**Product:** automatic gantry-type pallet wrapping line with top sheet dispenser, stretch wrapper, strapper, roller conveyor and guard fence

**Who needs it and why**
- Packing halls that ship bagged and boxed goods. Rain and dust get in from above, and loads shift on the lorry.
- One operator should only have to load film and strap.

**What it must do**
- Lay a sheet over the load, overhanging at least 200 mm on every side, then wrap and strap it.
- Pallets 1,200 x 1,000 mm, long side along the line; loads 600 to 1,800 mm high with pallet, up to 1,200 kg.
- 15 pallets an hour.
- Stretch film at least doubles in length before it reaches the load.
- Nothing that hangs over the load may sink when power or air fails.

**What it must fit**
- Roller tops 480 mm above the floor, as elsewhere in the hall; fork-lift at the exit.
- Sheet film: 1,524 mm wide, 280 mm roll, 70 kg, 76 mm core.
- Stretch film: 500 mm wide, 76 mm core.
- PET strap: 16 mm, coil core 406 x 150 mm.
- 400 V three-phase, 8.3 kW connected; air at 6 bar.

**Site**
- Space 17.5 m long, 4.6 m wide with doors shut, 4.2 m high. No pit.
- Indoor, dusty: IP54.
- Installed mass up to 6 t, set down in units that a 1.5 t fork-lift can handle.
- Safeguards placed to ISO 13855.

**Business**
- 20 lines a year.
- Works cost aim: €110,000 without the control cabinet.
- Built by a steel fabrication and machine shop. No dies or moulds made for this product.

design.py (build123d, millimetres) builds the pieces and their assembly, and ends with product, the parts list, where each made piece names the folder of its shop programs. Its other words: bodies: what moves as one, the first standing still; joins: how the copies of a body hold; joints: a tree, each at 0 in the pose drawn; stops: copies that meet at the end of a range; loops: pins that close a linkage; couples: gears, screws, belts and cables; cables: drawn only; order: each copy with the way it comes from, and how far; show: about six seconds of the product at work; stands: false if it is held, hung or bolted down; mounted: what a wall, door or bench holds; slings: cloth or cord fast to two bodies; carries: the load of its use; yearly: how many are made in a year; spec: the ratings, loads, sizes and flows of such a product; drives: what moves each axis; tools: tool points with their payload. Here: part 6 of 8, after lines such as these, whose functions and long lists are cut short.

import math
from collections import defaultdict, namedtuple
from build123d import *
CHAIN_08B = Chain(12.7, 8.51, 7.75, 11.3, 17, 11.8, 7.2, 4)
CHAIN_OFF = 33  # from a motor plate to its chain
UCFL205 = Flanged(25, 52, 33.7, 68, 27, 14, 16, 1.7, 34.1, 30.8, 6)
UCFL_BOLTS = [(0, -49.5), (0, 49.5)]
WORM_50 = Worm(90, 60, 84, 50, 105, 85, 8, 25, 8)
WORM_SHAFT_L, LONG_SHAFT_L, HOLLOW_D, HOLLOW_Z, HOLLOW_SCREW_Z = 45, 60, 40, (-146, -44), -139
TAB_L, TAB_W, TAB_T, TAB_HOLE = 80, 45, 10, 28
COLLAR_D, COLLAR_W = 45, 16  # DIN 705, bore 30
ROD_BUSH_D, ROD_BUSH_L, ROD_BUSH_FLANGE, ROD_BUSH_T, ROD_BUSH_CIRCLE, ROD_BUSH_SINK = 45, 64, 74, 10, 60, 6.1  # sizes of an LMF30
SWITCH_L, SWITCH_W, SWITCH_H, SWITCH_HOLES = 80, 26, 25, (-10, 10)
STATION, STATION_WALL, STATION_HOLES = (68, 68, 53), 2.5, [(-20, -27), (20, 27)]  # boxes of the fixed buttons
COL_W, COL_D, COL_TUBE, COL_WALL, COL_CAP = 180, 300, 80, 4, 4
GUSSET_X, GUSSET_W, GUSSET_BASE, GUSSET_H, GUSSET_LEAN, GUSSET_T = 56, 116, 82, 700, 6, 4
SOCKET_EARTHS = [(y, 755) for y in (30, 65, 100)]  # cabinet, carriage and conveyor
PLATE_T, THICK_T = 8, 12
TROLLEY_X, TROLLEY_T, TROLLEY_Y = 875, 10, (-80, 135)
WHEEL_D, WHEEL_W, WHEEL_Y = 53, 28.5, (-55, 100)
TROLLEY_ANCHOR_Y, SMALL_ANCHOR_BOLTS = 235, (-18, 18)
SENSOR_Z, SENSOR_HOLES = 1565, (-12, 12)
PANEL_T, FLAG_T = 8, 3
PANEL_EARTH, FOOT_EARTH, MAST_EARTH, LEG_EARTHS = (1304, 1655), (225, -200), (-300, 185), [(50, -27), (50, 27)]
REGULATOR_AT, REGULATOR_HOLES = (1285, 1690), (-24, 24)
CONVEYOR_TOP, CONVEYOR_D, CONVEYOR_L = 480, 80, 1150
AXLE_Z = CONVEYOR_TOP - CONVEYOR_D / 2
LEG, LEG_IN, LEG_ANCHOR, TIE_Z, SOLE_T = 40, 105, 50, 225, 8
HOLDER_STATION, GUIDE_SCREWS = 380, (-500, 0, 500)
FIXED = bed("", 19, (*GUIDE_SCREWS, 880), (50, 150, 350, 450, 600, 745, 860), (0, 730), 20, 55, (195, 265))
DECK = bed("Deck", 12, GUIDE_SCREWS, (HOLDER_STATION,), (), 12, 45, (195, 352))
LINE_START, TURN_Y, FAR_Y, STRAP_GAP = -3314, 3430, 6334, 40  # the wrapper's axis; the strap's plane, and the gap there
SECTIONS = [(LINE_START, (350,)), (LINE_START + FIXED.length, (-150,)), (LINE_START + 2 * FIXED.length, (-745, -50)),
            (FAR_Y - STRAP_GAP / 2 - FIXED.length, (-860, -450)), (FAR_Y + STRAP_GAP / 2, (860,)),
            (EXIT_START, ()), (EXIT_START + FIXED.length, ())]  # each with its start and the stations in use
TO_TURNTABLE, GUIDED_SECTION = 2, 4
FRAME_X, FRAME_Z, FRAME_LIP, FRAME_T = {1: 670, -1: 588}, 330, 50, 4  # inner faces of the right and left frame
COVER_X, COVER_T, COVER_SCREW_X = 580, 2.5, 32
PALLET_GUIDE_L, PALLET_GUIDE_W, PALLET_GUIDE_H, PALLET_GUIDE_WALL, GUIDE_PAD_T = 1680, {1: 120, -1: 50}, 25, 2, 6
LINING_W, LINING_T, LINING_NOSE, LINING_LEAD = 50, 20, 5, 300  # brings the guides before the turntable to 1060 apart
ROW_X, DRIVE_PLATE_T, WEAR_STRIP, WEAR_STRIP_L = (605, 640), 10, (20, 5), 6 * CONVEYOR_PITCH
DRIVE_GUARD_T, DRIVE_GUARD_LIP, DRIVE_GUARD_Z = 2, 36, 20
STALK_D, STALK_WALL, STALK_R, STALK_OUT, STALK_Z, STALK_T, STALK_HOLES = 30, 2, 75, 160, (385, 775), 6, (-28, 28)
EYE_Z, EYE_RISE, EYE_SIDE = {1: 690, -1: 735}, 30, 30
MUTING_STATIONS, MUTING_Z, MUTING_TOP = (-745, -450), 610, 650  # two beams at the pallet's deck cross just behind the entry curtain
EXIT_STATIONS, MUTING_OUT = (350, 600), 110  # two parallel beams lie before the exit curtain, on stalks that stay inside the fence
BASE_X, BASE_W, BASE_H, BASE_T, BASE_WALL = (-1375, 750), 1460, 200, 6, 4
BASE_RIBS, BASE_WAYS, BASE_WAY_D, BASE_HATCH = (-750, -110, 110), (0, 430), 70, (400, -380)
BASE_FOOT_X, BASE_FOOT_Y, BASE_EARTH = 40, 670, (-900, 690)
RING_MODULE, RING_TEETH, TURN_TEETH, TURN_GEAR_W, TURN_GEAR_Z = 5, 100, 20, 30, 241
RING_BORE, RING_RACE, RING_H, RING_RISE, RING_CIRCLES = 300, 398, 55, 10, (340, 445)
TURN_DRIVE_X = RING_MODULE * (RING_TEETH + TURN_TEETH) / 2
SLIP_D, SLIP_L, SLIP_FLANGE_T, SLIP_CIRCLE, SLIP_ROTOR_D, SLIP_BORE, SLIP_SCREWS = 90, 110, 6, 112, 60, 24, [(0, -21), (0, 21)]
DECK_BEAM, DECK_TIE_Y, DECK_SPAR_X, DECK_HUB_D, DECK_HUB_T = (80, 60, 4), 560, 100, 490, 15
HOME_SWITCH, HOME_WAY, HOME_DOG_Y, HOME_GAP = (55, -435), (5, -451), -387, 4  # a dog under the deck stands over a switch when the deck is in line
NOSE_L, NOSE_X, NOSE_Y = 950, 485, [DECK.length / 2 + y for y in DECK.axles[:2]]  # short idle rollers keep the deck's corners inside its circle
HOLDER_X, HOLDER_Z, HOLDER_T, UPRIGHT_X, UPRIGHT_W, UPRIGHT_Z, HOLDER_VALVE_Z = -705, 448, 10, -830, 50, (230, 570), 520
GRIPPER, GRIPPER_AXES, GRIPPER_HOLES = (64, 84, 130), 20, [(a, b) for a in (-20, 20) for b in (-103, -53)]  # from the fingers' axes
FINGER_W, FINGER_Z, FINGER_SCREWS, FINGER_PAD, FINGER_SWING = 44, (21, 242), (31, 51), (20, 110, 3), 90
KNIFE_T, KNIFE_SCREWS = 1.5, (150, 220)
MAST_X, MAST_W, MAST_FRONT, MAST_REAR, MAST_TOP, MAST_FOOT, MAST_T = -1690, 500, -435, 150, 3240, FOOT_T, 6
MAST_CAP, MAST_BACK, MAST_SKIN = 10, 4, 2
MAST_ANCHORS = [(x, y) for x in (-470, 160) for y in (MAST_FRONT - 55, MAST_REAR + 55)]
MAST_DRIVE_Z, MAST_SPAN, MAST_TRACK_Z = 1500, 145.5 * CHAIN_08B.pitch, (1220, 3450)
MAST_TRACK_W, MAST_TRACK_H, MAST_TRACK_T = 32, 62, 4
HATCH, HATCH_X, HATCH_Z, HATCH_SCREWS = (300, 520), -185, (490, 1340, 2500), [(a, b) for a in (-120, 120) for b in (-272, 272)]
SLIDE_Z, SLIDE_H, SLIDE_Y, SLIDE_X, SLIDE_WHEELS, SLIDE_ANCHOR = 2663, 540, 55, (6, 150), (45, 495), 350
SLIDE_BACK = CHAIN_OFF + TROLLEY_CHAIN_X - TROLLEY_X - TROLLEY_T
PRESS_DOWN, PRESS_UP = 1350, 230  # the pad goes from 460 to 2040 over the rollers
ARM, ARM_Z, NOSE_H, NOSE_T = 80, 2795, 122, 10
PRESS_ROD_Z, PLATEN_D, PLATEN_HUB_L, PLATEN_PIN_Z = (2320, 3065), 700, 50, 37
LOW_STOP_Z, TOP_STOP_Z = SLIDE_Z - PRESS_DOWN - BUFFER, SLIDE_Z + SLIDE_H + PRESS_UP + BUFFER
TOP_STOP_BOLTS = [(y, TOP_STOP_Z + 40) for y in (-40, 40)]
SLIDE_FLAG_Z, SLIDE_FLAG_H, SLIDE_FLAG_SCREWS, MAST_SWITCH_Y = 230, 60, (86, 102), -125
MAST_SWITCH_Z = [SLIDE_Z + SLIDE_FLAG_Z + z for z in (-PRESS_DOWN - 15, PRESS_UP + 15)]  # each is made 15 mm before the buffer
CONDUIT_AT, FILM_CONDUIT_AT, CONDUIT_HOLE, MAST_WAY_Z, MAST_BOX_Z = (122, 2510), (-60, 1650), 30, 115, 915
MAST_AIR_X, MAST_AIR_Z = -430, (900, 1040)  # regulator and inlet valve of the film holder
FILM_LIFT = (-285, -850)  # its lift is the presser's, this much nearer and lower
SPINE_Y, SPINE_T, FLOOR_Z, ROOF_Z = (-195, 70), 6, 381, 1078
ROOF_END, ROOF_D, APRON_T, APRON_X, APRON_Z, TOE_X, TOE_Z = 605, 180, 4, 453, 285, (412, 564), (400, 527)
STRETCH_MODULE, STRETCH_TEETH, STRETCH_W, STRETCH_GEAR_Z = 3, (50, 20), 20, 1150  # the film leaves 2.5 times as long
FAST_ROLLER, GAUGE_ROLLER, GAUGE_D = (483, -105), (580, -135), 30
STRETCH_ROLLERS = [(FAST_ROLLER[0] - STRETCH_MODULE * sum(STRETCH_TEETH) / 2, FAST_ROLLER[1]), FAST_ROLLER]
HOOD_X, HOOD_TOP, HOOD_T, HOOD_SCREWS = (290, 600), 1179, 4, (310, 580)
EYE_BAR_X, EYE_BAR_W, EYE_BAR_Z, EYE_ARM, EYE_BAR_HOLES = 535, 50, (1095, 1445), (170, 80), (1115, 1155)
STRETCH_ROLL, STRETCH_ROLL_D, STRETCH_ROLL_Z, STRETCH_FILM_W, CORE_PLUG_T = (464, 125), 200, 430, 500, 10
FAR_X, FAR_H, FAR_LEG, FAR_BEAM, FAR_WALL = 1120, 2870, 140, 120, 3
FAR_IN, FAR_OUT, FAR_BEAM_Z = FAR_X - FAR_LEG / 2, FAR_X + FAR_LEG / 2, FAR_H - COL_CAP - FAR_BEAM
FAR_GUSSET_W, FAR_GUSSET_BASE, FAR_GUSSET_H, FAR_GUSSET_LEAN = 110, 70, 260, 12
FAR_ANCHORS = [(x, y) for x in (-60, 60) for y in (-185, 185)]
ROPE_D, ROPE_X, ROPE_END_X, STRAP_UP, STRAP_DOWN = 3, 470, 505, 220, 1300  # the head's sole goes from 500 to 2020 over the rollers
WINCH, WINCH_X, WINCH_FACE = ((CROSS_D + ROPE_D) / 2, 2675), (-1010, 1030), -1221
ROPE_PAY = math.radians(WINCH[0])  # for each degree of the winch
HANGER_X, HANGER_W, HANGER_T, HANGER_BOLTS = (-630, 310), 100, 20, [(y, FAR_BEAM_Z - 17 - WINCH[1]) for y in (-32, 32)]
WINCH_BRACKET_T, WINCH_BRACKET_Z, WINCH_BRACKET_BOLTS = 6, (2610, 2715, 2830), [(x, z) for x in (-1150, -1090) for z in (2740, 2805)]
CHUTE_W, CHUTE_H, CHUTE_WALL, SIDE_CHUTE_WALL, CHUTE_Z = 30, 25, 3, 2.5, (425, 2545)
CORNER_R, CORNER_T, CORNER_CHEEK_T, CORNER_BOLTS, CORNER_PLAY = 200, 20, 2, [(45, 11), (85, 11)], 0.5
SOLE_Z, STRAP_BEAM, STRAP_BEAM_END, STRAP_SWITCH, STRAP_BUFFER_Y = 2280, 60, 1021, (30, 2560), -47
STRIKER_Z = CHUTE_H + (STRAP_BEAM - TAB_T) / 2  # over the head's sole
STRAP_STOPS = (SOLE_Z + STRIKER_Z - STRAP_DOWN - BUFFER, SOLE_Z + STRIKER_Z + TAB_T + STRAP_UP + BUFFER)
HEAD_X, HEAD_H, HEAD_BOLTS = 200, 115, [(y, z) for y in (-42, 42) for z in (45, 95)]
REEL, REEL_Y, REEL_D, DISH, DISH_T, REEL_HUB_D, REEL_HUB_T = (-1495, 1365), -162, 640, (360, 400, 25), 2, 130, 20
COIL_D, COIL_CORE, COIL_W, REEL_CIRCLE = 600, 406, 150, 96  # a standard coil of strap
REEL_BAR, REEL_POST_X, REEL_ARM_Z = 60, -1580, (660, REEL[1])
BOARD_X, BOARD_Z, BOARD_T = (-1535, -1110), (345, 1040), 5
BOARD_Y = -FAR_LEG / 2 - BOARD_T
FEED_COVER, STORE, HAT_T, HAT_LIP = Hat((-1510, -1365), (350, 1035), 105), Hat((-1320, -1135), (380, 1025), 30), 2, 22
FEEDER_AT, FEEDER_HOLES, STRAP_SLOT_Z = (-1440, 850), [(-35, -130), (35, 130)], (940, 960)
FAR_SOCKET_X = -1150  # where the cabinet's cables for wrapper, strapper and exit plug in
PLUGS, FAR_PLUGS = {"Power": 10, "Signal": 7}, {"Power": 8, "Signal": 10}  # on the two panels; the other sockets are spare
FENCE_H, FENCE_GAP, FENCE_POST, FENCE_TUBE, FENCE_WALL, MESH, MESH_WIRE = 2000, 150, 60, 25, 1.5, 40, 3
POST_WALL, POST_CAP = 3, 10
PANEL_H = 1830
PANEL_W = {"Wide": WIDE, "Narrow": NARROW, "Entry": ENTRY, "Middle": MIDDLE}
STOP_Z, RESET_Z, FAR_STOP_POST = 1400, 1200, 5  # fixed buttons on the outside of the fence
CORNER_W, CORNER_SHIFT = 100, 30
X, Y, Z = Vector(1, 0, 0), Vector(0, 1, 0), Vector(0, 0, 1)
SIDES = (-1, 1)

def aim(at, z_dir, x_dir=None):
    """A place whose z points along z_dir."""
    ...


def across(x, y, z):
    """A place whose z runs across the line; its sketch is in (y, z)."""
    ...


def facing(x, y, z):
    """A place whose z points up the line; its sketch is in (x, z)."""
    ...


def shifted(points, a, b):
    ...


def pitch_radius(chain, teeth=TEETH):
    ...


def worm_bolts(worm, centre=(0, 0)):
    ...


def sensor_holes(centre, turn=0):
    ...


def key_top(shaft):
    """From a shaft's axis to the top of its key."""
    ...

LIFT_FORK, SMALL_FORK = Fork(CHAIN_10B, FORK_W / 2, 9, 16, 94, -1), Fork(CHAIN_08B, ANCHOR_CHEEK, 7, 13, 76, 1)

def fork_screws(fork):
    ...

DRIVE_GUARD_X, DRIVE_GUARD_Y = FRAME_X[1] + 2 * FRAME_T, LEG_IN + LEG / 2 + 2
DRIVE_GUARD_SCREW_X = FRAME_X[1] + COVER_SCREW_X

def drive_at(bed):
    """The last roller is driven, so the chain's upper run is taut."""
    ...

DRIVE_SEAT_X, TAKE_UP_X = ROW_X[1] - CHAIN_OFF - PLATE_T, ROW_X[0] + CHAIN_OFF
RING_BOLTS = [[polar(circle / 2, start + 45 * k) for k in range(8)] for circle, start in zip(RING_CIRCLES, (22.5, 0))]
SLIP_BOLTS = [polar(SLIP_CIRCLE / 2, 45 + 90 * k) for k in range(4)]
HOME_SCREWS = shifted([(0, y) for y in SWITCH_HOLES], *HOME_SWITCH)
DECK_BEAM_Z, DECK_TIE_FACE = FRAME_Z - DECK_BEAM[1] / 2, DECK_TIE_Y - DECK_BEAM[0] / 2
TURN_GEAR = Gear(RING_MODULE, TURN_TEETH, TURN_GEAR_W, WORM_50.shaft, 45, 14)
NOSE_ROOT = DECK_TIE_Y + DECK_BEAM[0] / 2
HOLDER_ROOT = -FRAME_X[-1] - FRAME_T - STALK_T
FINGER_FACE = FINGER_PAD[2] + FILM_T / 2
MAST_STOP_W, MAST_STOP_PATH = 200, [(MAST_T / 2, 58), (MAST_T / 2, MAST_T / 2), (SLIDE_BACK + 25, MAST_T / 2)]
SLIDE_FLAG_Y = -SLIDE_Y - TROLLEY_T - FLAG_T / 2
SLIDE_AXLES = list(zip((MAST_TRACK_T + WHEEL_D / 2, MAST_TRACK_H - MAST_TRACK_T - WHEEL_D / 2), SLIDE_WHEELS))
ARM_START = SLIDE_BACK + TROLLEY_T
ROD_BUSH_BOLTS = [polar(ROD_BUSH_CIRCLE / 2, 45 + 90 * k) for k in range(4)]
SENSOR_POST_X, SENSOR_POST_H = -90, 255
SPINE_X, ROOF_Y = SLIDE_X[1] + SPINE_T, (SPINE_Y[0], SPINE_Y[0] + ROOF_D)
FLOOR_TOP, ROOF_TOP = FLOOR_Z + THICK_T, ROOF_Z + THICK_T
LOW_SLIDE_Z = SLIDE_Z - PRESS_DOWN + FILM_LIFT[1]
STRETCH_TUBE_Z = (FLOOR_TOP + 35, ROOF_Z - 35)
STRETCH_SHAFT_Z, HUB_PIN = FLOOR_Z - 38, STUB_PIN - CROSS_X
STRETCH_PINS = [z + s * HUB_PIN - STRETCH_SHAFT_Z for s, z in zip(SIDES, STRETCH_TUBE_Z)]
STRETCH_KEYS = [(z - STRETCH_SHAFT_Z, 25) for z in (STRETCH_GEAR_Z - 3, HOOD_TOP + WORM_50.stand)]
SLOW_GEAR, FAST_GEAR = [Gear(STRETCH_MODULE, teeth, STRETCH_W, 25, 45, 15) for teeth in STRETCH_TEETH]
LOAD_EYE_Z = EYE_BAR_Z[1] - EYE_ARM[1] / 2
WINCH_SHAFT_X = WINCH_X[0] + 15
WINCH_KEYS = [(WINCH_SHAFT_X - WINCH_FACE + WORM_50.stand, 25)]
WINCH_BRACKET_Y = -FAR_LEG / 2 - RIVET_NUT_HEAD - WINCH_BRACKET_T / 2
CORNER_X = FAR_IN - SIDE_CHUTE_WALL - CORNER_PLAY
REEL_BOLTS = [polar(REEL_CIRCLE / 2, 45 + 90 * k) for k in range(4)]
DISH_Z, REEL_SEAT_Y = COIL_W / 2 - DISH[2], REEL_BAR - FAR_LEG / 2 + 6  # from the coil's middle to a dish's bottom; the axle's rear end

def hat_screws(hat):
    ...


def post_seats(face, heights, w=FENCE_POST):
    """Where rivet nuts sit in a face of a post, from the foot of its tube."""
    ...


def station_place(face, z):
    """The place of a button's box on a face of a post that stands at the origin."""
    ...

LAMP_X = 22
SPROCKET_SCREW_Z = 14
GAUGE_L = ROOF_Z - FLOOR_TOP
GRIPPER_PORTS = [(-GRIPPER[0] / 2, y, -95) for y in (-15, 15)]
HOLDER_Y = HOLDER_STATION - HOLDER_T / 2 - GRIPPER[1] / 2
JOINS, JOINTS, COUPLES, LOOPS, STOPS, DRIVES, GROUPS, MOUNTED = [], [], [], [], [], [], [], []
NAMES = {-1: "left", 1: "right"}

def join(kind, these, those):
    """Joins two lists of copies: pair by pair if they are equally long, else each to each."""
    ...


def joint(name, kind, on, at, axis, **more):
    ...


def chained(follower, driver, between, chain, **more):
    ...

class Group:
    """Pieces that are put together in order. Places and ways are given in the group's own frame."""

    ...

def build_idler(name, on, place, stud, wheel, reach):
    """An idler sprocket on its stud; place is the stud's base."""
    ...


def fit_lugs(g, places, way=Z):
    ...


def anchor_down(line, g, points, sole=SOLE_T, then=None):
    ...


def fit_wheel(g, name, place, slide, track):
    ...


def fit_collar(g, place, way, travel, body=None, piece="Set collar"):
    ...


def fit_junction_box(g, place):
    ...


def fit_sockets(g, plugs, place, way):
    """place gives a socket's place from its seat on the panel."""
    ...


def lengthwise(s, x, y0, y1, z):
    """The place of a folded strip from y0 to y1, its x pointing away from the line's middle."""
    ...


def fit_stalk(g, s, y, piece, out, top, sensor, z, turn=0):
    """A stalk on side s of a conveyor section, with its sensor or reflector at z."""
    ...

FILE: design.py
def fit_muting(g, s, eyes, reflectors):
    """Muting beams from photocells at the stations eyes on side s to the reflectors on the other."""
    wide = FRAME_X[1] + FRAME_X[-1] + 2 * (FRAME_T + STALK_T + MUTING_OUT)
    for near, far in zip(eyes, reflectors):
        turn = math.degrees(math.atan2(near - far, s * wide))
        fit_stalk(g, s, FIXED.length / 2 + near, "Muting stalk", MUTING_OUT, MUTING_TOP, "Pallet photocell", MUTING_Z - EYE_RISE, turn - math.degrees(EYE_SIDE / wide))
        fit_stalk(g, -s, FIXED.length / 2 + far, "Muting stalk", MUTING_OUT, MUTING_TOP, "Reflector", MUTING_Z, turn)


def build_tie(g, y, piece, x):
    tie = Group(f"{g.name} tie at {y:.0f}", at=g.at)
    tube = tie.fit("Conveyor tie", across(-FRAME_X[-1] - 2 * FRAME_T, y, TIE_Z))
    tie.fit(piece, across(x, y, TIE_Z), X, 120, weld=tube)
    g.add(tie, Y)
    return tube


def piece_of(bed, piece):
    return f"{bed.name} {piece.lower()}" if bed.name else piece


def fit_rollers(g, bed, name, frames):
    """A section's gearmotor, chains and rollers. Gives the rollers' tubes."""
    motor, chain, rated = ("Travel gearmotor", "Deck drive chain", 39) if bed is DECK else ("Conveyor gearmotor", "Drive chain", 80)
    at = drive_at(bed)
    hub, output, parts = aim((ROW_X[1], *at), -X, Y), aim((DRIVE_SEAT_X, *at), X, -Y), [(motor, None), (motor + " shaft", name)]
    if bed is DECK:  # the frame is in the way: the sprocket is held in place, and the shaft slid into it
        driver, = g.fit("Conveyor sprocket", hub, Z, 200, name)
    drive = g.unit(parts, output, -X)
    heads = [(DRIVE_SEAT_X + DRIVE_PLATE_T, *p) for p in worm_bolts(WORM_50, at)]
    g.screws("Cap screw", 8, 22, heads[2:], X, washer=True)
    g.screws("Cap screw", 8, 22, heads[:2], X, washer=True, then=Z * 200 if bed is DECK else None)
    if bed is not DECK:
        driver, = g.fit("Conveyor sprocket", hub, X, 55, name)
    g.set_screw(6, 6, hub, key_top(25), SPROCKET_SCREW_Z, name, then=X * 200 if bed is DECK else None, travel=25)
    joint(name, "hinge", g.body, g.point(ROW_X[1], *at), -X)
    DRIVES.append({"joint": name, "by": drive, "rated": rated, "peak": 1.8 * rated, "speed": 274, "brake": True})
    idler_set, teeth = build_idler(name + " idler", g.body, g.at * aim((TAKE_UP_X, *bed.take_up), -X), "Short idler stud", "Idler", CHAIN_OFF)
    g.add(idler_set, -X)
    g.screws("Hex bolt", 10, 25, [(TAKE_UP_X + DRIVE_PLATE_T, *bed.take_up)], X, washer=True)
    rollers = [f"{name} roller {k + 1}" for k in range(len(bed.axles))]
    parts = g.unit([part for roller, y in zip(rollers, bed.axles) for part in (("Conveyor roller axle", None, (y, 0, 0)), ("Conveyor roller", roller, (y, 0, 0)))], across(0, 0, AXLE_Z), Z, 100)
    join("rests", parts[::2], frames)  # in their slots, under the covers
    tubes = parts[1::2]
    long_chain, = g.thread_in(piece_of(bed, "Conveyor chain"), across(ROW_X[0], 0, AXLE_Z))
    short_chain, = g.thread_in(chain, across(ROW_X[1], *at) * Rot(0, 0, bed.slope))
    for roller, y in zip(rollers, bed.axles):
        joint(roller, "hinge", g.body, g.point(0, y, AXLE_Z), -X)
    chained(rollers[-1], name, [tubes[-1], driver], short_chain)
    for follower, wheel in zip([name + " idler"] + rollers[:-1], [teeth] + tubes):
        chained(follower, rollers[-1], [wheel, tubes[-1]], long_chain)
    return tubes


def fit_covers(g, bed, guided, close=False):
    lined = Group(g.name + " lined cover", g.body, g.at)
    cover = lined.fit(piece_of(bed, "Chain cover"), lengthwise(1, COVER_X, 2, bed.length - 2, CONVEYOR_TOP))
    strips = len(bed.axles) // 6
    ends = [bed.length / 2 + WEAR_STRIP_L * (k + 1 - strips / 2) - 2 for k in range(strips)]
    lined.fit("Wear strip", [facing(ROW_X[0], y, CONVEYOR_TOP - WEAR_STRIP[1] / 2) for y in ends], -Z, glue=cover)
    g.add(lined)
    g.fit(piece_of(bed, "Axle cover"), lengthwise(-1, COVER_X, 2, bed.length - 2, CONVEYOR_TOP))
    top, under_guides = CONVEYOR_TOP + COVER_T, [bed.length / 2 + y for y in GUIDE_SCREWS] * guided
    free = [y for y in bed.screws if y not in under_guides]
    if free:
        g.bolts("Button screw", 16, [(s * (FRAME_X[s] + COVER_SCREW_X), y, top) for s in SIDES for y in free], Z, COVER_T + FRAME_T)
    for s, kind in zip(SIDES, ("Narrow", "Wide") * guided):
        guide = Group(f"{g.name} {NAMES[s]} guide", g.body, g.at * Pos(s * COVER_X, bed.length / 2, top) * Rot(0, 0, 90 - 90 * s))
        x, z = PALLET_GUIDE_W[s] / 2, GUIDE_PAD_T + PALLET_GUIDE_H / 2
        tube = guide.fit(kind + " pallet guide", facing(x, PALLET_GUIDE_L / 2, z))
        for k in SIDES * (s > 0):
            guide.fit("Wide guide cap", aim((x, k * PALLET_GUIDE_L / 2, z), k * Y), k * Y, weld=tube)
        if close:  # the slant faces the pallets that run in
            guide.fit("Guide lining", Pos(0, 0, z) * Rot(90 - 90 * s, 0, 0) * Pos(0, 0, -LINING_T / 2), -X, weld=tube)
        rows = sorted({FRAME_X[k] + COVER_SCREW_X - COVER_X for k in (-1, s)})  # the wide guide rests on a second row
        guide.fit("Guide pad", [Pos(x, y) for x in rows for y in GUIDE_SCREWS], -Z, weld=tube)
        g.add(guide)
        g.screws("Cap screw", 6, 12, [(s * (FRAME_X[s] + COVER_SCREW_X), y, CONVEYOR_TOP - FRAME_T) for y in under_guides], -Z, then=s * X * 100, travel=55)


def build_conveyor(line, n):
    name, bed, (start, stations) = f"conveyor {n + 1}", FIXED, SECTIONS[n]
    g = Group(name + " section", at=Pos(0, start))
    tie = build_tie(g, bed.legs[0], "Take-up plate", TAKE_UP_X)
    frames, near_legs, far_legs = [], [], []
    for s in SIDES:
        x = s * (FRAME_X[s] + 2 * FRAME_T + LEG / 2)
        near_legs += g.fit("Conveyor leg", Pos(x, bed.legs[0], SOLE_T), s * X, weld=tie)
        frames += g.fit("Conveyor frame", lengthwise(s, FRAME_X[s], 0, bed.length, AXLE_Z), weld=near_legs[-1:])
        far_legs += g.fit("Conveyor leg", Pos(x, bed.legs[1], SOLE_T), -Z, weld=frames[-1:])
        MOUNTED.extend(g.fit("Conveyor foot", [Pos(x, y) * Rot(0, 0, 90 - 90 * s) for y in bed.legs], -Z, weld=near_legs[-1:] + far_legs[-1:]))
    join("weld", build_tie(g, bed.legs[1], "Conveyor motor plate", DRIVE_SEAT_X), far_legs)
    if n == 0:
        g.fit("End guard", Pos(0, 0, DRIVE_GUARD_Z), -Y, 140, weld=near_legs)
    tubes = fit_rollers(g, bed, name, frames)
    fit_covers(g, bed, n <= TO_TURNTABLE or n == GUIDED_SECTION, n <= TO_TURNTABLE)
    g.fit("Drive guard", aim((DRIVE_GUARD_X, DRIVE_GUARD_Y, (FRAME_Z + DRIVE_GUARD_Z) / 2), Y, Z), X)
    g.screws("Button screw", 6, 8, [(DRIVE_GUARD_SCREW_X, y, FRAME_Z - DRIVE_GUARD_T) for y in bed.guard], -Z)
    if n == 0:
        fit_muting(g, 1, MUTING_STATIONS, MUTING_STATIONS[::-1])
    if n == len(SECTIONS) - 1:
        fit_muting(g, -1, EXIT_STATIONS, EXIT_STATIONS)
    for y in stations:
        for s, sensor in zip(SIDES, ("Reflector", "Pallet photocell")):
            fit_stalk(g, s, bed.length / 2 + y, "Sensor stalk", STALK_OUT, STALK_Z[1], sensor, EYE_Z[s])
    bonds = [(0, 0)] * (n > 0) + [(1, 1)] * (n < len(SECTIONS) - 1) + [(0, 1)] * (n == TO_TURNTABLE)  # foot and hole: to the neighbours, and to the portal
    fit_lugs(g, [Pos(FRAME_X[1] + 2 * FRAME_T + LEG / 2, bed.legs[foot], SOLE_T) * Pos(*LEG_EARTHS[hole]) for foot, hole in bonds])
    line.add(g, Z, 100)
    anchor_down(line, g, [(s * (FRAME_X[s] + 2 * FRAME_T + LEG / 2 + LEG_ANCHOR), y) for s in SIDES for y in bed.legs])
    return tubes


def weld_base(g):
    """The turntable's base. Gives the points of its floor anchors."""
    top = g.fit("Base top", Pos(0, 0, BASE_H - BASE_T))
    sides = g.fit("Base side", [facing(0, y, 0) for y in (BASE_WALL - BASE_W / 2, BASE_W / 2)], -Z, weld=top)
    ribs = g.fit("Base rib", [across(x, 0, 0) for x in (BASE_X[0], *[x - BASE_WALL / 2 for x in BASE_RIBS], BASE_X[1] - BASE_WALL)], -Z, 220, weld=(top, sides))
    for s, x, rib in zip(SIDES, BASE_X, (ribs[0], ribs[-1])):
        MOUNTED.extend(g.fit("Conveyor foot", [Pos(x + s * BASE_FOOT_X, k * BASE_FOOT_Y) * Rot(0, 0, -90 * k) for k in SIDES], s * X, weld=[rib]))
    return [(x + s * BASE_FOOT_X, k * BASE_FOOT_Y) for s, x in zip(SIDES, BASE_X) for k in SIDES]


def weld_deck(at):
    g = Group("deck weldment", "turntable", at)
    hub = g.fit("Deck hub", Pos(0, 0, BASE_H + RING_H))
    spars = g.fit("Deck spar", [facing(s * DECK_SPAR_X, DECK_TIE_FACE, DECK_BEAM_Z) for s in SIDES], weld=hub)
    g.fit("Stop tab", aim((DECK_SPAR_X - DECK_BEAM[0] / 2, HOME_DOG_Y, BASE_H + SWITCH_H + HOME_GAP + TAB_L / 2), -X, Z), -X, weld=spars[1:])
    near, far = [g.fit("Deck tie", across(-FRAME_X[-1] - FRAME_LIP, k * DECK_TIE_Y, DECK_BEAM_Z), k * Y, weld=spars) for k in SIDES]
    for k, tie in zip(SIDES, (near, far)):
        g.fit("Nose cheek", [aim((s * (NOSE_X + PLATE_T / 2) - k * PLATE_T / 2, k * NOSE_ROOT, AXLE_Z), k * X, k * Y) for s in SIDES], k * Y, weld=tie)
    along = g.seen_from(Pos(0, -DECK.length / 2))
    along.fit("Deck motor plate", across(DRIVE_SEAT_X, *drive_at(DECK)), -Y, weld=far)
    along.fit("Deck take-up plate", across(TAKE_UP_X, *DECK.take_up), Y, weld=near)
    frames = [along.fit("Deck conveyor frame", lengthwise(s, FRAME_X[s], 0, DECK.length, AXLE_Z), weld=near + far)[0] for s in SIDES]
    return g, frames


def build_film_holder(deck):
    """Two fingers hold the film's tail for the first turns, sink out of the way, and rise at the end to grip and cut it."""
    bracket, face = Group("film holder bracket", "turntable", deck.at), HOLDER_STATION - HOLDER_T / 2
    flange = bracket.fit("Stalk flange", across(HOLDER_ROOT, HOLDER_STATION, STALK_Z[0]))
    bracket.fit("Holder plate", facing(HOLDER_X, face + HOLDER_T, HOLDER_Z), -X, weld=flange)
    deck.add(bracket, -X)
    deck.bolts("Button screw", 20, [(HOLDER_ROOT, HOLDER_STATION + y, STALK_Z[0]) for y in STALK_HOLES], -X, STALK_T + FRAME_T)
    hand = Group("gripper with fingers", "turntable", deck.at * Pos(HOLDER_X, HOLDER_Y, HOLDER_Z))
    fingers = ("front finger", "rear finger")
    body, *jaws = hand.unit([("Film gripper", None), ("Front gripper jaw", fingers[0], (0, -GRIPPER_AXES, 0)), ("Rear gripper jaw", fingers[1], (0, GRIPPER_AXES, 0), (0, 0, 180))], Pos())
    hand.fit("Flow control", [aim(p, -X, Z) for p in GRIPPER_PORTS], -X, 15)
    for k, name in zip(SIDES, fingers):
        padded = Group("padded " + name, name, hand.at)
        finger = padded.fit("Holder finger", facing(0, k * (FINGER_FACE + PLATE_T / 2) + PLATE_T / 2, 0))
        padded.fit("Finger pad", facing(0, k * (FINGER_FACE - FINGER_PAD[2] / 2) + FINGER_PAD[2] / 2, 0), -k * Y, 10, glue=finger)
        hand.add(padded, Z, 240)
        hand.screws("Button screw", 6, 16, [(0, k * (FINGER_FACE + 2 * PLATE_T), z) for z in FINGER_SCREWS], k * Y, name)
    hand.fit("Film knife", Pos(FINGER_W / 2, 0), X, 10, fingers[0])
    hand.screws("Button screw", 4, 10, [(FINGER_W / 2 + KNIFE_T, -FINGER_FACE - PLATE_T / 2, z) for z in KNIFE_SCREWS], X, fingers[0])
    deck.add(hand, -Y)
    deck.screws("Button screw", 6, 20, [(x, face + HOLDER_T, z) for x, z in shifted(GRIPPER_HOLES, HOLDER_X, HOLDER_Z)], Y)
    deck.fit("Solenoid valve", facing(UPRIGHT_X, face, HOLDER_VALVE_Z) * Rot(0, 0, -90), -Y)
    deck.screws("Cap screw", 5, 30, [(x, face - SWITCH_H, z) for x, z in sensor_holes((UPRIGHT_X, HOLDER_VALVE_Z), 90)], -Y)
    joint("film clamp", "hinge", "turntable", hand.point(0, -GRIPPER_AXES, 0), X, moves=fingers[0], range=[0, FINGER_SWING])
    joint(fingers[1], "hinge", "turntable", hand.point(0, GRIPPER_AXES, 0), X, range=[-FINGER_SWING, 0])
    COUPLES.append({"follows": fingers[1], "drive": "film clamp", "ratio": -1, "between": jaws[::-1]})
    DRIVES.append({"joint": "film clamp", "by": [body, jaws[0]], "rated": 8, "peak": 9.6, "speed": 180})

def build_turntable(line):
    g = Group("turntable set", at=Pos(0, TURN_Y))
    joint("turntable", "hinge", "frame", g.point(0, 0, BASE_H + RING_H), Z)
    anchors = weld_base(g)
    under, axis, half_tooth = BASE_H - BASE_T, (TURN_DRIVE_X, 0), 180 / TURN_TEETH
    drive = g.unit([("Conveyor gearmotor", None), ("Conveyor gearmotor shaft", "turntable motor", (0, 0, 0), (0, 0, half_tooth))], aim((*axis, under), Z, -Y), -Z, 270)
    g.screws("Cap screw", 8, 16, [(*p, BASE_H) for p in worm_bolts(WORM_50, axis)], Z)
    g.fit("Mast hatch", Pos(*BASE_HATCH, BASE_H))
    g.screws("Button screw", 4, 6, [(*p, BASE_H + MAST_SKIN) for p in shifted(HATCH_SCREWS, *BASE_HATCH)], Z)
    fit_lugs(g, [Pos(*BASE_EARTH, BASE_H) * Rot(0, 0, 90)])
    g.fit("Travel switch", aim((*HOME_SWITCH, BASE_H), Z, Y))
    g.screws("Button screw", 4, 30, [(*p, BASE_H + SWITCH_H) for p in HOME_SCREWS], Z)
    _, wheel = g.unit([("Slewing ring", None), ("Slewing ring gear", "turntable")], Pos(0, 0, BASE_H))
    g.screws("Hex bolt", 12, 30, [(*p, under) for p in RING_BOLTS[0]], -Z, washer=True)
    hub = Pos(*axis, TURN_GEAR_Z) * Rot(0, 0, half_tooth)
    pinion, = g.fit("Turntable pinion", hub, Z, 60, "turntable motor")
    g.set_screw(6, 10, hub, TURN_GEAR.shaft / 2, TURN_GEAR.long / 2, "turntable motor")
    g.unit([("Slip ring", None), ("Slip ring rotor", "turntable")], Pos(0, 0, under), -Z, 270)
    g.screws("Cap screw", 6, 12, [(*p, under - SLIP_FLANGE_T) for p in SLIP_BOLTS], -Z)
    joint("turntable motor", "hinge", "frame", g.point(*axis, TURN_GEAR_Z), Z)
    COUPLES.append({"follows": "turntable motor", "drive": "turntable", "ratio": -RING_TEETH / TURN_TEETH, "between": [pinion, wheel]})
    DRIVES.append({"joint": "turntable", "by": drive, "rated": 380, "peak": 700, "speed": 56, "brake": True})

    deck, seat = g.seen_from(Pos(), "turntable"), BASE_H + RING_H + DECK_HUB_T
    weldment, frames = weld_deck(g.at)
    deck.add(weldment)
    deck.screws("Hex bolt", 12, 30, [(*p, seat) for p in RING_BOLTS[1]], Z)
    deck.screws("Cap screw", 5, 30, [(*p, seat) for p in SLIP_SCREWS], Z)
    along = deck.seen_from(Pos(0, -DECK.length / 2))
    tubes = fit_rollers(along, DECK, "deck conveyor", frames)
    noses = {f"nose roller {k + 1}": y for k, y in enumerate(sorted(s * y for s in SIDES for y in NOSE_Y))}
    deck.unit([part for name, y in noses.items() for part in (("Nose roller axle", None, (y, 0, 0)), ("Nose roller", name, (y, 0, 0)))], across(0, 0, AXLE_Z), Z, 100)
    for s in SIDES:
        deck.screws("Hex bolt", 10, 25, [(s * (NOSE_X + PLATE_T), y, AXLE_Z) for y in noses.values()], s * X)
    for name, y in noses.items():
        joint(name, "hinge", "turntable", g.point(0, y, AXLE_Z), -X)
    build_film_holder(deck)
    fit_covers(along, DECK, True)
    line.add(g, Z, 600)
    anchor_down(line, g, anchors)
    return tubes


class Lift:
    """One of the mast's two chain lifts, and the slide that runs in its tracks. down: how far the slide can sink from where it is drawn."""

    def __init__(self, mast, face, name, body, shift, down):
        self.g, self.name, self.ends = mast.seen_from(Pos(0, *shift)), name, (-down, PRESS_DOWN + PRESS_UP - down)
        self.slide = Group(body + " set", body, self.g.at * Pos(0, 0, SLIDE_Z - PRESS_DOWN + down))
        joint(name, "slide", "frame", self.slide.point(MAST_TRACK_H / 2, 0, SLIDE_H / 2), Z, moves=body, range=list(self.ends))
        outside = SLIDE_Y + TROLLEY_T + WHEEL_W + 1 + MAST_TRACK_T
        self.tracks = self.g.fit("Mast track", [aim((MAST_TRACK_H / 2, k * outside, MAST_TRACK_Z[0]), Z, -k * X) for k in SIDES], X, weld=face)
        self.g.fit("Stop tab", Pos(TAB_L / 2, 0, LOW_STOP_Z - TAB_T) * Rot(0, 0, 180), X, 100, weld=face)
        self.back = self.slide.fit("Slide back", across(SLIDE_BACK, 0, 0))
        self.cheeks = [self.slide.fit("Slide cheek", facing(0, k * (SLIDE_Y + TROLLEY_T / 2) + TROLLEY_T / 2, 0), k * Y, weld=self.back)[0] for k in SIDES]

    def fit_drive(self):
        g, name, idler_z = self.g, self.name, MAST_DRIVE_Z + MAST_SPAN
        drive = g.unit([("Mast gearmotor", None), ("Mast gearmotor shaft", name + " motor", (0, 0, 0), (0, 0, 90))], aim((-MAST_T, 0, MAST_DRIVE_Z), X, -Z), [X * -85, Y * 600])
        g.screws("Cap screw", 8, 16, [(0, *p) for p in worm_bolts(WORM_50, (0, MAST_DRIVE_Z))], X)
        hub = aim((CHAIN_OFF, 0, MAST_DRIVE_Z), -X, -Y)
        self.driver, = g.fit("Sprocket", hub, X, 60, name + " motor")
        g.set_screw(6, 10, hub, key_top(25), SPROCKET_SCREW_Z, name + " motor")
        idler_set, self.idler = build_idler(name + " idler", "frame", g.at * across(0, 0, idler_z), "Short idler stud", "Idler", CHAIN_OFF)
        g.add(idler_set, X)
        g.screws("Hex bolt", 10, 25, [(-MAST_T, 0, idler_z)], -X, washer=True, then=Y * 600, travel=60)
        g.fit("Travel switch", [aim((0, MAST_SWITCH_Y, z), X, -Z) for z in MAST_SWITCH_Z], X)
        g.screws("Button screw", 4, 30, [(SWITCH_H, MAST_SWITCH_Y, z + dz) for z in MAST_SWITCH_Z for dz in SWITCH_HOLES], X)
        self.buffer, = g.fit("Buffer", Pos(TAB_L / 2, 0, LOW_STOP_Z), Z, 20)
        joint(name + " motor", "hinge", "frame", g.point(CHAIN_OFF, 0, MAST_DRIVE_Z), X)
        DRIVES.append({"joint": name, "by": drive, "rated": 2000, "peak": 3700, "speed": 110, "brake": True})

    def hang_slide(self):
        """The slide gets its flag, anchor and wheels, goes into the tracks from above, and is hung on the chain."""
        g, slide, name, y = self.g, self.slide, self.name, pitch_radius(CHAIN_08B)
        slide.fit("Slide flag", Pos(0, 0, SLIDE_FLAG_Z - SLIDE_FLAG_H / 2), -Y)
        slide.screws("Button screw", 5, 10, [(x, SLIDE_FLAG_Y - FLAG_T / 2, SLIDE_FLAG_Z) for x in SLIDE_FLAG_SCREWS], -Y)
        anchor, = slide.fit("Chain anchor", aim((CHAIN_OFF, y, SLIDE_ANCHOR), -Z, -X), -X)
        slide.screws("Button screw", 6, 20, [(ARM_START, y, SLIDE_ANCHOR + z) for z in SMALL_ANCHOR_BOLTS], X)
        for k, end, track in zip(SIDES, ("front", "rear"), self.tracks):
            for (x, z), level in zip(SLIDE_AXLES, ("lower", "upper")):
                fit_wheel(slide, f"{level} {end} {name} wheel", aim((x, k * (SLIDE_Y + TROLLEY_T), z), k * Y), name, track)
        g.add(slide, Z, self.ends[1] + SLIDE_H + 80)
        chain, = g.thread_in("Mast chain", aim((CHAIN_OFF, 0, MAST_DRIVE_Z), X, Z))
        hung = g.seen_from(g.at.inverse() * slide.at, slide.body)
        hung.screws("Cap screw", 4, 40, [(ARM_START, y, SLIDE_ANCHOR + z) for z in fork_screws(SMALL_FORK)], X, travel=140)
        g.fit("Mast stop", facing(0, MAST_STOP_W / 2, TOP_STOP_Z), X)
        g.screws("Cap screw", 8, 16, [(MAST_T, *p) for p in TOP_STOP_BOLTS], X)
        high, = g.fit("Buffer", aim((SLIDE_BACK + 5, 0, TOP_STOP_Z), -Z), -Z, 20)
        chained(name + " motor", name, [self.driver, anchor], chain, ratio=math.degrees(1 / y))
        chained(name + " idler", name + " motor", [self.idler, self.driver], chain)
        STOPS.extend({"joint": name, "at": at, "between": [self.back[0], buffer]} for at, buffer in zip(self.ends, (self.buffer, high)))


def build_presser_arm(lift):
    arm = lift.slide.seen_from(Pos(0, 0, -SLIDE_Z))
    tube = arm.fit("Presser arm", across(ARM_START, 0, ARM_Z + ARM / 2), X, weld=lift.back)
    arm.fit("Arm rib", facing(ARM_START, PLATE_T / 2, ARM_Z + ARM), weld=lift.back + tube)
    nose_z = ARM_Z + ARM - NOSE_H
    nose = arm.fit("Arm nose", Pos(-MAST_X, 0, nose_z), X, weld=tube)
    seats = [aim((-MAST_X, 0, nose_z - NOSE_T), Z), aim((-MAST_X, 0, ARM_Z + ARM + NOSE_T), -Z)]
    for s, seat in zip(SIDES, seats):
        arm.fit("Nose cap", seat, s * Z, weld=nose)
    arm.fit("Sensor post", Pos(SENSOR_POST_X - MAST_X, 0, ARM_Z + ARM), weld=tube)
    under, over = [arm.fit("Rod bush", seat, s * Z, 70)[0] for s, seat in zip(SIDES, seats)]
    for s, seat in zip(SIDES, seats):
        arm.screws("Cap screw", 6, 12, [(seat * Pos(*p, ROD_BUSH_SINK - ROD_BUSH_T)).position for p in ROD_BUSH_BOLTS], s * Z)
    weight = Group("platen set", "platen", arm.at * Pos(-MAST_X, 0, PRESS_ROD_Z[0]))
    platen = weight.fit("Platen", Pos(0, 0, -PLATE_T))
    hub = weight.fit("Platen hub", Pos(), weld=platen)
    rod = weight.fit("Presser rod", Pos())
    weight.fit("Spring pin", aim((0, 0, PLATEN_PIN_Z), Y), Y, 50, press=hub + rod)
    weight.screws("Hex bolt", 10, 25, [(0, 0, -PLATE_T)], -Z, washer=True)
    weight.fit("Platen pad", aim((0, 0, -PLATE_T), -Z), -Z, glue=platen)
    arm.add(weight, -Z, 350)
    collar, = fit_collar(arm, Pos(-MAST_X, 0, ARM_Z + ARM + NOSE_T + ROD_BUSH_T), Z, 300, "platen")
    rise = nose_z - NOSE_T - ROD_BUSH_T - PRESS_ROD_Z[0] - PLATEN_HUB_L
    joint("platen", "turn-slide", "presser", arm.point(-MAST_X, 0, nose_z), Z, range=[0, rise], holds_by="load")
    STOPS.extend({"joint": "platen.slide", "at": at, "between": pair} for at, pair in ((0, [collar, over]), (rise, [hub[0], under])))
    eye = (SENSOR_POST_X - MAST_X + 20, 0, ARM_Z + ARM + SENSOR_POST_H - 35)
    arm.fit("Rod photocell", aim(eye, X, Z), Z)
    arm.screws("Button screw", 4, 30, [(eye[0] + SWITCH_H, 0, eye[2] + z) for z in SENSOR_HOLES], X)


def fit_stretch_roller(g, name, centre, kind, gear, turn):
    """A roller, its shaft, bearings and gear; turn sets the gears tooth against gap."""
    shaft = g.seen_from(Pos(*centre) * Rot(0, 0, turn - 90), name)
    roller = Group(name + " weldment", name, shaft.at)
    tube = roller.fit("Stretch roller tube", Pos(0, 0, STRETCH_TUBE_Z[0]))
    hubs = [roller.fit("Cross shaft hub", aim((0, 0, z), s * Z), s * Z, weld=tube)[0] for s, z in zip(SIDES, STRETCH_TUBE_Z)]
    roller.fit("Roller sleeve", Pos(0, 0, STRETCH_TUBE_Z[0]), Z, 700, glue=tube)
    g.add(roller, Y, 320)
    bar = shaft.fit(kind + " shaft", Pos(0, 0, STRETCH_SHAFT_Z), Z, 800)
    shaft.fit("Spring pin", [across(0, 0, STRETCH_SHAFT_Z + z) for z in STRETCH_PINS], -X, 50, press=(hubs, bar))
    for s, z in zip(SIDES, (FLOOR_Z, ROOF_TOP)):
        seat = aim((*centre, z), s * Z)
        g.unit([("Cross bearing housing", None), ("Cross bearing inner ring", name)], seat, s * Z, 60 if s < 0 else 250)
        g.screws("Hex bolt", 14, 30, [(*p, z + s * UCFL205.flange) for p in shifted(UCFL_BOLTS, *centre)], s * Z)
        g.set_screw(UCFL205.screw, 6, seat, gear.shaft / 2, UCFL205.grub, name, -1)
    shaft.fit("Stub key", Pos(0, 0, STRETCH_SHAFT_Z + STRETCH_KEYS[0][0]), Y, 10)
    hub = Pos(*centre, STRETCH_GEAR_Z) * Rot(0, 0, turn)
    wheel, = g.fit(kind + " gear", hub, Z, 220, name)
    g.set_screw(6, 10, hub, gear.shaft / 2, gear.long / 2, name)
    joint(name, "hinge", g.body, g.point(*centre, STRETCH_GEAR_Z), Z)
    return shaft, wheel


def fit_hollow_drive(g, piece, place, body, way, wall):
    """A gearmotor with a hollow shaft, screwed to a wall."""
    drive = g.unit([(piece, None), (piece + " hollow shaft", body, (0, 0, 0), (0, 0, 90))], place, way)
    g.screws("Cap screw", 8, 16, [(place * Pos(*p, wall)).position for p in worm_bolts(WORM_50)], -way, washer=True)
    return drive


def build_film_carriage(lift):
    g = lift.slide.seen_from(Pos(0, 0, -LOW_SLIDE_Z))
    spine = g.fit("Film spine", across(SLIDE_X[1], 0, FLOOR_Z), X, weld=lift.cheeks)
    plates = [g.fit(piece, Pos(0, 0, z), X, weld=spine)[0] for piece, z in (("Film carriage floor", FLOOR_Z), ("Film carriage roof", ROOF_Z))]
    g.fit("Film carriage apron", facing(0, SPINE_Y[0], APRON_Z), -Y, weld=spine + plates[:1])
    shaft, fast = fit_stretch_roller(g, "pre-stretch", FAST_ROLLER, "Fast", FAST_GEAR, 0)
    _, slow = fit_stretch_roller(g, "slow roller", STRETCH_ROLLERS[0], "Slow", SLOW_GEAR, 180 / SLOW_GEAR.teeth)
    COUPLES.append({"follows": "slow roller", "drive": "pre-stretch", "ratio": -FAST_GEAR.teeth / SLOW_GEAR.teeth, "between": [slow, fast]})
    middle = (*GAUGE_ROLLER, FLOOR_TOP + GAUGE_L / 2)
    g.unit([("Gauge roller axle", None), ("Gauge roller", "gauge roller")], Pos(*middle), X)
    for s, z in zip(SIDES, (FLOOR_Z, ROOF_TOP)):
        g.screws("Cap screw", 8, 22, [(*GAUGE_ROLLER, z)], s * Z)
    joint("gauge roller", "hinge", g.body, g.point(*middle), Z)
    shaft.fit("Stub key", Pos(0, 0, STRETCH_SHAFT_Z + STRETCH_KEYS[1][0]), Y, 10)
    hood, output = Group("hood with gearmotor", g.body, g.at), aim((*FAST_ROLLER, HOOD_TOP), -Z, -X)
    hood.fit("Gear hood", across(HOOD_X[0], 0, ROOF_Z))
    drive = fit_hollow_drive(hood, "Stretch gearmotor", output, "pre-stretch", Z, HOOD_T)
    g.add(hood, Z, 260)
    for s, y in zip(SIDES, ROOF_Y):
        g.screws("Button screw", 5, 10, [(x, y + s * HOOD_T, ROOF_Z + THICK_T / 2) for x in HOOD_SCREWS], s * Y)
    g.set_screw(6, 6, output * Rot(0, 0, 90), WORM_50.shaft / 2, HOLLOW_SCREW_Z, "pre-stretch", -1)
    DRIVES.append({"joint": "pre-stretch", "by": drive, "rated": 11, "peak": 22, "speed": 1640})
    front = ROOF_Y[0] - HOOD_T
    bar = Group("eye bar with photocell", g.body, g.at)
    bar.fit("Eye bar", facing(EYE_BAR_X, front, EYE_BAR_Z[0]))
    bar.fit("Photocell", aim((EYE_BAR_X, front, LOAD_EYE_Z), Y, -Z), Y)
    bar.screws("Cap screw", 5, 30, [(EYE_BAR_X, front + SWITCH_H, LOAD_EYE_Z + z) for z in SENSOR_HOLES], Y)
    g.add(bar, -Y)
    g.screws("Button screw", 6, 8, [(EYE_BAR_X, front - HOOD_T, EYE_BAR_HOLES[0])], -Y)
    g.fit("Star knob", facing(EYE_BAR_X, front - HOOD_T, EYE_BAR_HOLES[1]), -Y, 15)
    post = g.seen_from(Pos(*STRETCH_ROLL, STRETCH_ROLL_Z))
    post.fit("Roll post", Pos(0, 0, FLOOR_TOP - STRETCH_ROLL_Z))
    post.screws("Hex bolt", 10, 25, [(0, 0, FLOOR_Z - STRETCH_ROLL_Z)], -Z, washer=True)
    fit_collar(post, Pos(0, 0, -CORE_PLUG_T - COLLAR_W), Z, 600)
    roll = Group("plugged stretch roll", "stretch roll", post.at)
    roll.fit("Stretch roll", Pos())
    for s, z in zip(SIDES, (0, STRETCH_FILM_W)):
        roll.fit("Core plug", aim((0, 0, z), -s * Z), s * Z)
    post.add(roll, Z, 600)
    fit_collar(post, Pos(0, 0, STRETCH_FILM_W + CORE_PLUG_T + 0.5), Z, 40)
    joint("stretch roll", "hinge", g.body, post.point(0, 0, 0), Z)
    return g.at


def build_mast(line):
    g = Group("mast set", at=Pos(MAST_X, TURN_Y))
    face = g.fit("Mast face", across(-MAST_T, 0, MAST_FOOT))
    presser, film = Lift(g, face, "presser", "presser", (0, 0), PRESS_DOWN), Lift(g, face, "film lift", "film carriage", FILM_LIFT, 0)
    side = g.fit("Mast side", facing(0, MAST_FRONT + MAST_SKIN, MAST_FOOT), -Y, weld=face)
    back = g.fit("Mast back", facing(0, MAST_REAR, MAST_FOOT), Y, weld=face)
    flank = g.fit("Mast flank", across(-MAST_W, 0, MAST_FOOT), -X, weld=side + back)
    g.fit("Mast cap", Pos(0, 0, MAST_TOP - MAST_CAP), weld=face + side + back + flank)
    MOUNTED.extend(g.fit("Mast foot", Pos(), -Z, weld=face + side + back + flank))
    presser.fit_drive()
    film.fit_drive()
    g.fit("Mast hatch", [facing(HATCH_X, MAST_REAR + MAST_SKIN, z) for z in HATCH_Z], Y)
    g.screws("Button screw", 4, 6, [(x, MAST_REAR + MAST_SKIN, z) for middle in HATCH_Z for x, z in shifted(HATCH_SCREWS, HATCH_X, middle)], Y)
    g.fit("Grommet", aim((HATCH_X, MAST_REAR, MAST_WAY_Z), Y), Y, 20, snap=back)
    fit_junction_box(g, aim((HATCH_X, MAST_REAR, MAST_BOX_Z), Y, -X))
    for piece, z, fixings in zip(("Air regulator", "Air inlet valve"), MAST_AIR_Z, (REGULATOR_HOLES, SENSOR_HOLES)):
        g.fit(piece, aim((MAST_AIR_X, MAST_REAR, z), Y, -X), Y)
        g.screws("Cap screw", 5, 30, [(MAST_AIR_X + x, MAST_REAR + SWITCH_H, z) for x in fixings], Y)
    fit_lugs(g, [Pos(*MAST_EARTH, MAST_FOOT)])
    carriage = build_film_carriage(film)
    film.hang_slide()
    build_presser_arm(presser)
    presser.hang_slide()
    line.add(g, -X, 300)
    anchor_down(line, g, MAST_ANCHORS, MAST_FOOT)
    line.thread_in("Stretch web", carriage * Pos(0, 0, STRETCH_ROLL_Z), "film carriage")


def weld_far_portal(g):
    """Gives its left leg."""
    beam = g.fit("Far portal beam", across(-FAR_IN, 0, FAR_BEAM_Z + FAR_BEAM / 2))
    g.fit("Hanger lug", [across(x - PLATE_T / 2, *WINCH) for x in HANGER_X], -Z, weld=beam)
    legs = []
    for s in SIDES:
        leg = g.fit("Far portal leg", Pos(s * FAR_X, 0, MAST_FOOT) * Rot(0, 0, 90 + 90 * s), s * X, weld=beam)
        g.fit("Far portal cap", Pos(s * FAR_X, 0, FAR_H - COL_CAP), weld=leg)
        foot = g.fit("Far portal foot", Pos(s * FAR_X, 0), -Z, weld=leg)
        MOUNTED.extend(foot)
        for k in SIDES:
            side = Pos(s * FAR_X, 0, MAST_FOOT) * Rot(0, 0, 90 + 90 * k)
            gussets = g.fit("Far gusset", [side * aim((x, -FAR_LEG / 2, 0), -X, -Y) for x in (GUSSET_T - FAR_GUSSET_W / 2, FAR_GUSSET_W / 2)], k * Y, weld=(leg, foot))
            g.fit("Far gusset face", side * facing(0, -FAR_LEG / 2 - FAR_GUSSET_BASE, 0) * Rot(-FAR_GUSSET_LEAN, 0, 0), k * Y, weld=gussets)
        g.fit("Side chute", Pos(s * FAR_IN, 0, CHUTE_Z[0] + CHUTE_H) * Rot(0, 0, 90 * s), -s * X, weld=leg)
        tabs = [Pos(s * (FAR_IN - TAB_L / 2), STRAP_BUFFER_Y, z) * Rot(0, 0, 180) for z in (STRAP_STOPS[0] - TAB_T, STRAP_STOPS[1])]
        g.fit("Stop tab", tabs, -s * X, weld=leg)
        legs += leg
    g.fit("Bottom chute", across(-FAR_IN, 0, CHUTE_Z[0]), -Z, weld=legs)
    left, y = legs[:1], (REEL_BAR - FAR_LEG) / 2
    arms = g.fit("Reel arm", [across(REEL_POST_X + REEL_BAR / 2, y, z) for z in REEL_ARM_Z], -X, weld=left)
    g.fit("Reel post", Pos(REEL_POST_X, y, REEL_ARM_Z[0] - REEL_BAR / 2), -X, weld=arms)
    g.fit("Reel axle", facing(REEL[0], REEL_SEAT_Y, REEL[1]), -Y, 80, weld=arms[1:])
    board = g.fit("Dispenser board", facing(BOARD_X[0], -FAR_LEG / 2, BOARD_Z[0]), -Y, weld=left + arms[:1])
    g.fit("Store floor", Pos(STORE.x[0], BOARD_Y - STORE.deep + 4, STORE.z[0]), -Y, weld=board)
    g.fit("Socket panel", across(FAR_SOCKET_X, FAR_LEG / 2, 0), Y, weld=left)
    return left


def fit_strap_corner(g, s, z, up):
    """At the end of a chute whose back is at z, and which is open upward (1) or downward."""
    corner = aim((s * CORNER_X, 0, z + up * CHUTE_WALL), s * up * Y, -s * X) * Pos(0, 0, -CORNER_T / 2)
    way = [Z * 40 * up, X * -300 * s]
    g.fit("Corner cheek", [corner * Pos(0, 0, t) for t in (-CORNER_CHEEK_T, CORNER_T)], way)
    g.fit("Strap corner", corner, way)
    g.bolts("Button screw", 40, [(s * (CORNER_X - u), -CHUTE_W / 2, z + up * (CHUTE_WALL + v)) for u, v in CORNER_BOLTS], -Y, CHUTE_W)


def fit_press_beam(g, drum):
    """It hangs on the winch's ropes, and its corners run in the side chutes. The head lies on the load with the beam's weight."""
    beam = Group("press beam set", "press beam", g.at * Pos(0, 0, SOLE_Z))
    beam.fit("Strapping head", Pos())
    for s in SIDES:
        half = Group(f"{NAMES[s]} half beam", "press beam", beam.at)
        tube = half.fit("Press beam", aim((s * (HEAD_X + PLATE_T), 0, CHUTE_H + STRAP_BEAM / 2), s * X))
        half.fit("Press beam flange", aim((s * HEAD_X, 0, 0), s * X, s * Y), -s * X, weld=tube)
        half.fit("Lifting lug", facing(s * ROPE_X, PLATE_T / 2, CHUTE_H + STRAP_BEAM), weld=tube)
        striker, = half.fit("Stop tab", Pos(s * (STRAP_BEAM_END - TAB_L / 2), -STRAP_BEAM / 2 - TAB_HOLE, STRIKER_Z) * Rot(0, 0, 180), -Y, weld=tube)
        seat = aim((s * HEAD_X, 0, CHUTE_H), s * X, -s * Y)
        chute = half.fit("Top chute", seat, -Z, weld=tube)
        half.fit("Chute brush", seat * Pos(CHUTE_WALL - CHUTE_W / 2, CHUTE_H - 10, 10), -Z, 20, glue=chute)
        beam.add(half, s * X)
        beam.screws("Cap screw", 8, 22, [(s * (HEAD_X + PLATE_T), y, z) for y, z in HEAD_BOLTS], s * X)
    g.add(beam, -Y, 300)
    for s in SIDES:
        fit_strap_corner(g.seen_from(Pos(), "press beam"), s, SOLE_Z + CHUTE_H, -1)
    for up, z, end in zip((Z, -Z), STRAP_STOPS, (-STRAP_DOWN, STRAP_UP)):
        buffers = g.fit("Buffer", [aim((s * (FAR_IN - TAB_L / 2), STRAP_BUFFER_Y, z), up) for s in SIDES], up, 20)
        STOPS.append({"joint": "press beam", "at": end, "between": [striker, buffers[1]]})
    joint("press beam", "slide", "frame", g.point(0, 0, SOLE_Z), Z, range=[-STRAP_DOWN, STRAP_UP])
    COUPLES.append({"follows": "winch", "drive": "press beam", "ratio": -1 / ROPE_PAY, "cable": True})


def fit_winch(g, leg):
    def along(x):
        return aim((x, *WINCH), -X, -Y)

    drum = Group("winding tube set", "winch", g.at)
    tube = drum.fit("Winding tube", across(WINCH_X[0], *WINCH))
    hub = drum.fit("Cross shaft hub", along(WINCH_X[0]), -X, weld=tube)
    for x in HANGER_X:
        for face in (x - PLATE_T / 2 - HANGER_T, x + PLATE_T / 2):
            drum.fit("Hanger", across(face, *WINCH), X, WINCH_X[1] - face + 10, "frame")
    g.add(drum, Y, 150)
    grip = PLATE_T + 2 * HANGER_T
    g.bolts("Cap screw", 60, [(x + grip / 2, *p) for x in HANGER_X for p in shifted(HANGER_BOLTS, *WINCH)], X, grip)
    shaft = g.fit("Winch shaft", along(WINCH_SHAFT_X), -X, 250, "winch")
    g.fit("Spring pin", aim((WINCH_X[0] - HUB_PIN, *WINCH), Y), Y, 50, "winch", press=hub + shaft)
    g.fit("Stub key", along(WINCH_SHAFT_X - WINCH_KEYS[0][0]), Z, 10, "winch")
    g.fit("Rivet nut", [facing(x, -FAR_LEG / 2, z) for x, z in WINCH_BRACKET_BOLTS], -Y, 20, stake=leg)
    unit, output = Group("winch gearmotor on its bracket", at=g.at), aim((WINCH_FACE, *WINCH), X, -Z)
    unit.fit("Winch bracket", Pos(0, 0, WINCH_BRACKET_Z[0]))
    drive = fit_hollow_drive(unit, "Winch gearmotor", output, "winch", -X, WINCH_BRACKET_T)
    g.add(unit, -X, 320)
    g.screws("Button screw", 6, 20, [(x, WINCH_BRACKET_Y - WINCH_BRACKET_T / 2, z) for x, z in WINCH_BRACKET_BOLTS], -Y)
    g.set_screw(6, 6, output * Rot(0, 0, 90), WORM_50.shaft / 2, HOLLOW_SCREW_Z, "winch", -1)
    y, z = STRAP_SWITCH
    g.fit("Travel switch", aim((-FAR_IN, y, z), X, Z), X)
    g.screws("Button screw", 4, 30, [(SWITCH_H - FAR_IN, y, z + dz) for dz in SWITCH_HOLES], X)
    joint("winch", "hinge", "frame", g.point(0, *WINCH), X)
    DRIVES.append({"joint": "press beam", "by": drive, "rated": 2000, "peak": 3700, "speed": 175, "brake": True})
    return tube[0]


def fit_strap_dispenser(g):
    g.fit("Strap feeder", facing(FEEDER_AT[0], BOARD_Y, FEEDER_AT[1]), -Y)
    g.screws("Cap screw", 5, 30, [(x, BOARD_Y - SWITCH_H, z) for x, z in shifted(FEEDER_HOLES, *FEEDER_AT)], -Y)
    for piece, hat in (("Feeder cover", FEED_COVER), ("Strap store", STORE)):
        g.fit(piece, Pos(hat.x[0], BOARD_Y, hat.z[0]), -Y, 120)
        g.screws("Button screw", 4, 6, [(x, BOARD_Y - HAT_T, z) for x, z in hat_screws(hat)], -Y)
    axle, outside = g.seen_from(facing(REEL[0], REEL_Y, REEL[1])), DISH_Z + DISH_T + REEL_HUB_T
    reel = Group("loaded reel", "reel", axle.at)
    reel.fit("Reel spacer", [Pos(*p, -DISH_Z) for p in REEL_BOLTS])
    for s in SIDES:
        reel.fit("Reel dish", aim((0, 0, s * DISH_Z), s * Z), s * Z)
        reel.fit("Reel hub", aim((0, 0, s * (DISH_Z + DISH_T)), s * Z), s * Z)
        reel.screws("Cap screw", 8, 50, [(*p, s * outside) for p in REEL_BOLTS], s * Z)
        if s < 0:
            reel.fit("Strap coil", Pos(0, 0, -COIL_W / 2), Z, 200)
    fit_collar(axle, Pos(0, 0, -outside - 0.3 - COLLAR_W), Z, 200)
    axle.add(reel, Z, 220)
    fit_collar(axle, Pos(0, 0, outside + 0.3), Z, 40)
    joint("reel", "hinge", "frame", axle.point(0, 0, 0), Y)


def build_strapper(line):
    g = Group("strapper", at=Pos(0, FAR_Y))
    leg = weld_far_portal(g)
    for s in SIDES:
        fit_strap_corner(g, s, CHUTE_Z[0], 1)
    fit_press_beam(g, fit_winch(g, leg))
    fit_strap_dispenser(g)
    fit_sockets(g, FAR_PLUGS, lambda y, z: aim((FAR_SOCKET_X, FAR_LEG / 2 + y, z), -X), -X)
    y, z = SOCKET_EARTHS[1]
    fit_lugs(g, [aim((FAR_SOCKET_X, FAR_LEG / 2 + y, z), -X, -Z)], -X)
    line.add(g, Z, 900)
    for s in SIDES:
        anchor_down(line, g, shifted(FAR_ANCHORS, s * FAR_X, 0), MAST_FOOT, X * 300 * s)


STATIONS = []  # they are fitted once the fence stands


def fit_station(g, button, face, z):
    place = station_place(face, z)
    g.fit("Stop station", place, face)
    g.screws("Button screw", 4, 6, [(place * Pos(*p, STATION_WALL)).position for p in STATION_HOLES], face)
    g.unit([("Stop station lid", None), (button, None, (0, 0, STATION[2]))], place, face)

def stand_post(line, x, y, rows, piece="Fence post", turn=0, stop=None, hinges=()):
    """A post with rivet nuts in rows (face, heights); turn is that of its tube, and stop the face with an emergency stop."""
    g = Group(f"fence post at {x:.0f} {y:.0f}", at=Pos(x, y))
    corner = piece == "Corner post"
    foot = g.fit("Post foot", Pos())
    post = g.fit(piece, Pos(0, 0, SOLE_T) * Rot(0, 0, turn), weld=foot)
    for way in (-Y, Y):
        g.fit("Post cleat", station_place(way, SOLE_T), way, weld=(foot, post))
    for hinge in hinges:
        g.fit("Hinge pin", g.at.inverse() * hinge, -X, weld=post)
    if corner:
        g.fit("Corner post cap", Pos(0, 0, FENCE_H - POST_CAP), weld=post)
        g.unit([("Signal tower base", None), ("Green lamp", None, (0, 0, 65)), ("Red lamp", None, (0, 0, 120))], Pos(LAMP_X, 0, FENCE_H))
    else:
        g.fit("Post plug", Pos(0, 0, FENCE_H - 5), press=post)
    for face, heights in rows:
        g.fit("Rivet nut", [Pos(0, 0, SOLE_T) * aim(p, face) for p in post_seats(face, heights, CORNER_W if corner else FENCE_POST)], face, 20, stake=post)
    if stop:
        STATIONS.append((g.at, "Stop station head", stop, STOP_Z))
    if stop and piece == "Angle post":  # the operator's place, outside the guard and in sight of the whole line
        STATIONS.append((g.at, "Reset button", stop, RESET_Z))
    MOUNTED.extend(foot)
    line.add(g)
    return g


def weld_panel(kind, start, turn, body="frame"):
    """A panel from start, turned from +x; its mesh lies on the right, seen along it. Gives it and its stiles."""
    g = Group(f"fence panel at {start[0]:.0f} {start[1]:.0f}", body, Pos(*start, FENCE_GAP) * Rot(0, 0, turn))
    width, half = PANEL_W[kind], FENCE_TUBE / 2
    first = g.fit("Panel stile", Pos(half, 0))
    rails = g.fit(f"{kind} panel rail", [across(FENCE_TUBE, 0, z) for z in (half, PANEL_H / 2, PANEL_H - half)], X, weld=first)
    second = g.fit("Panel stile", Pos(width - half, 0) * Rot(0, 0, 180), X, weld=rails)
    for k in range(0 if width < 1000 else 2):
        g.fit("Panel mullion", Pos(width / 2, 0, FENCE_TUBE + k * (PANEL_H / 2 - half)), Y, weld=rails[k:k + 2])
    g.fit(f"{kind} mesh", facing(width / 2, -half, PANEL_H / 2), -Y, weld=first + second)
    return g, first + second
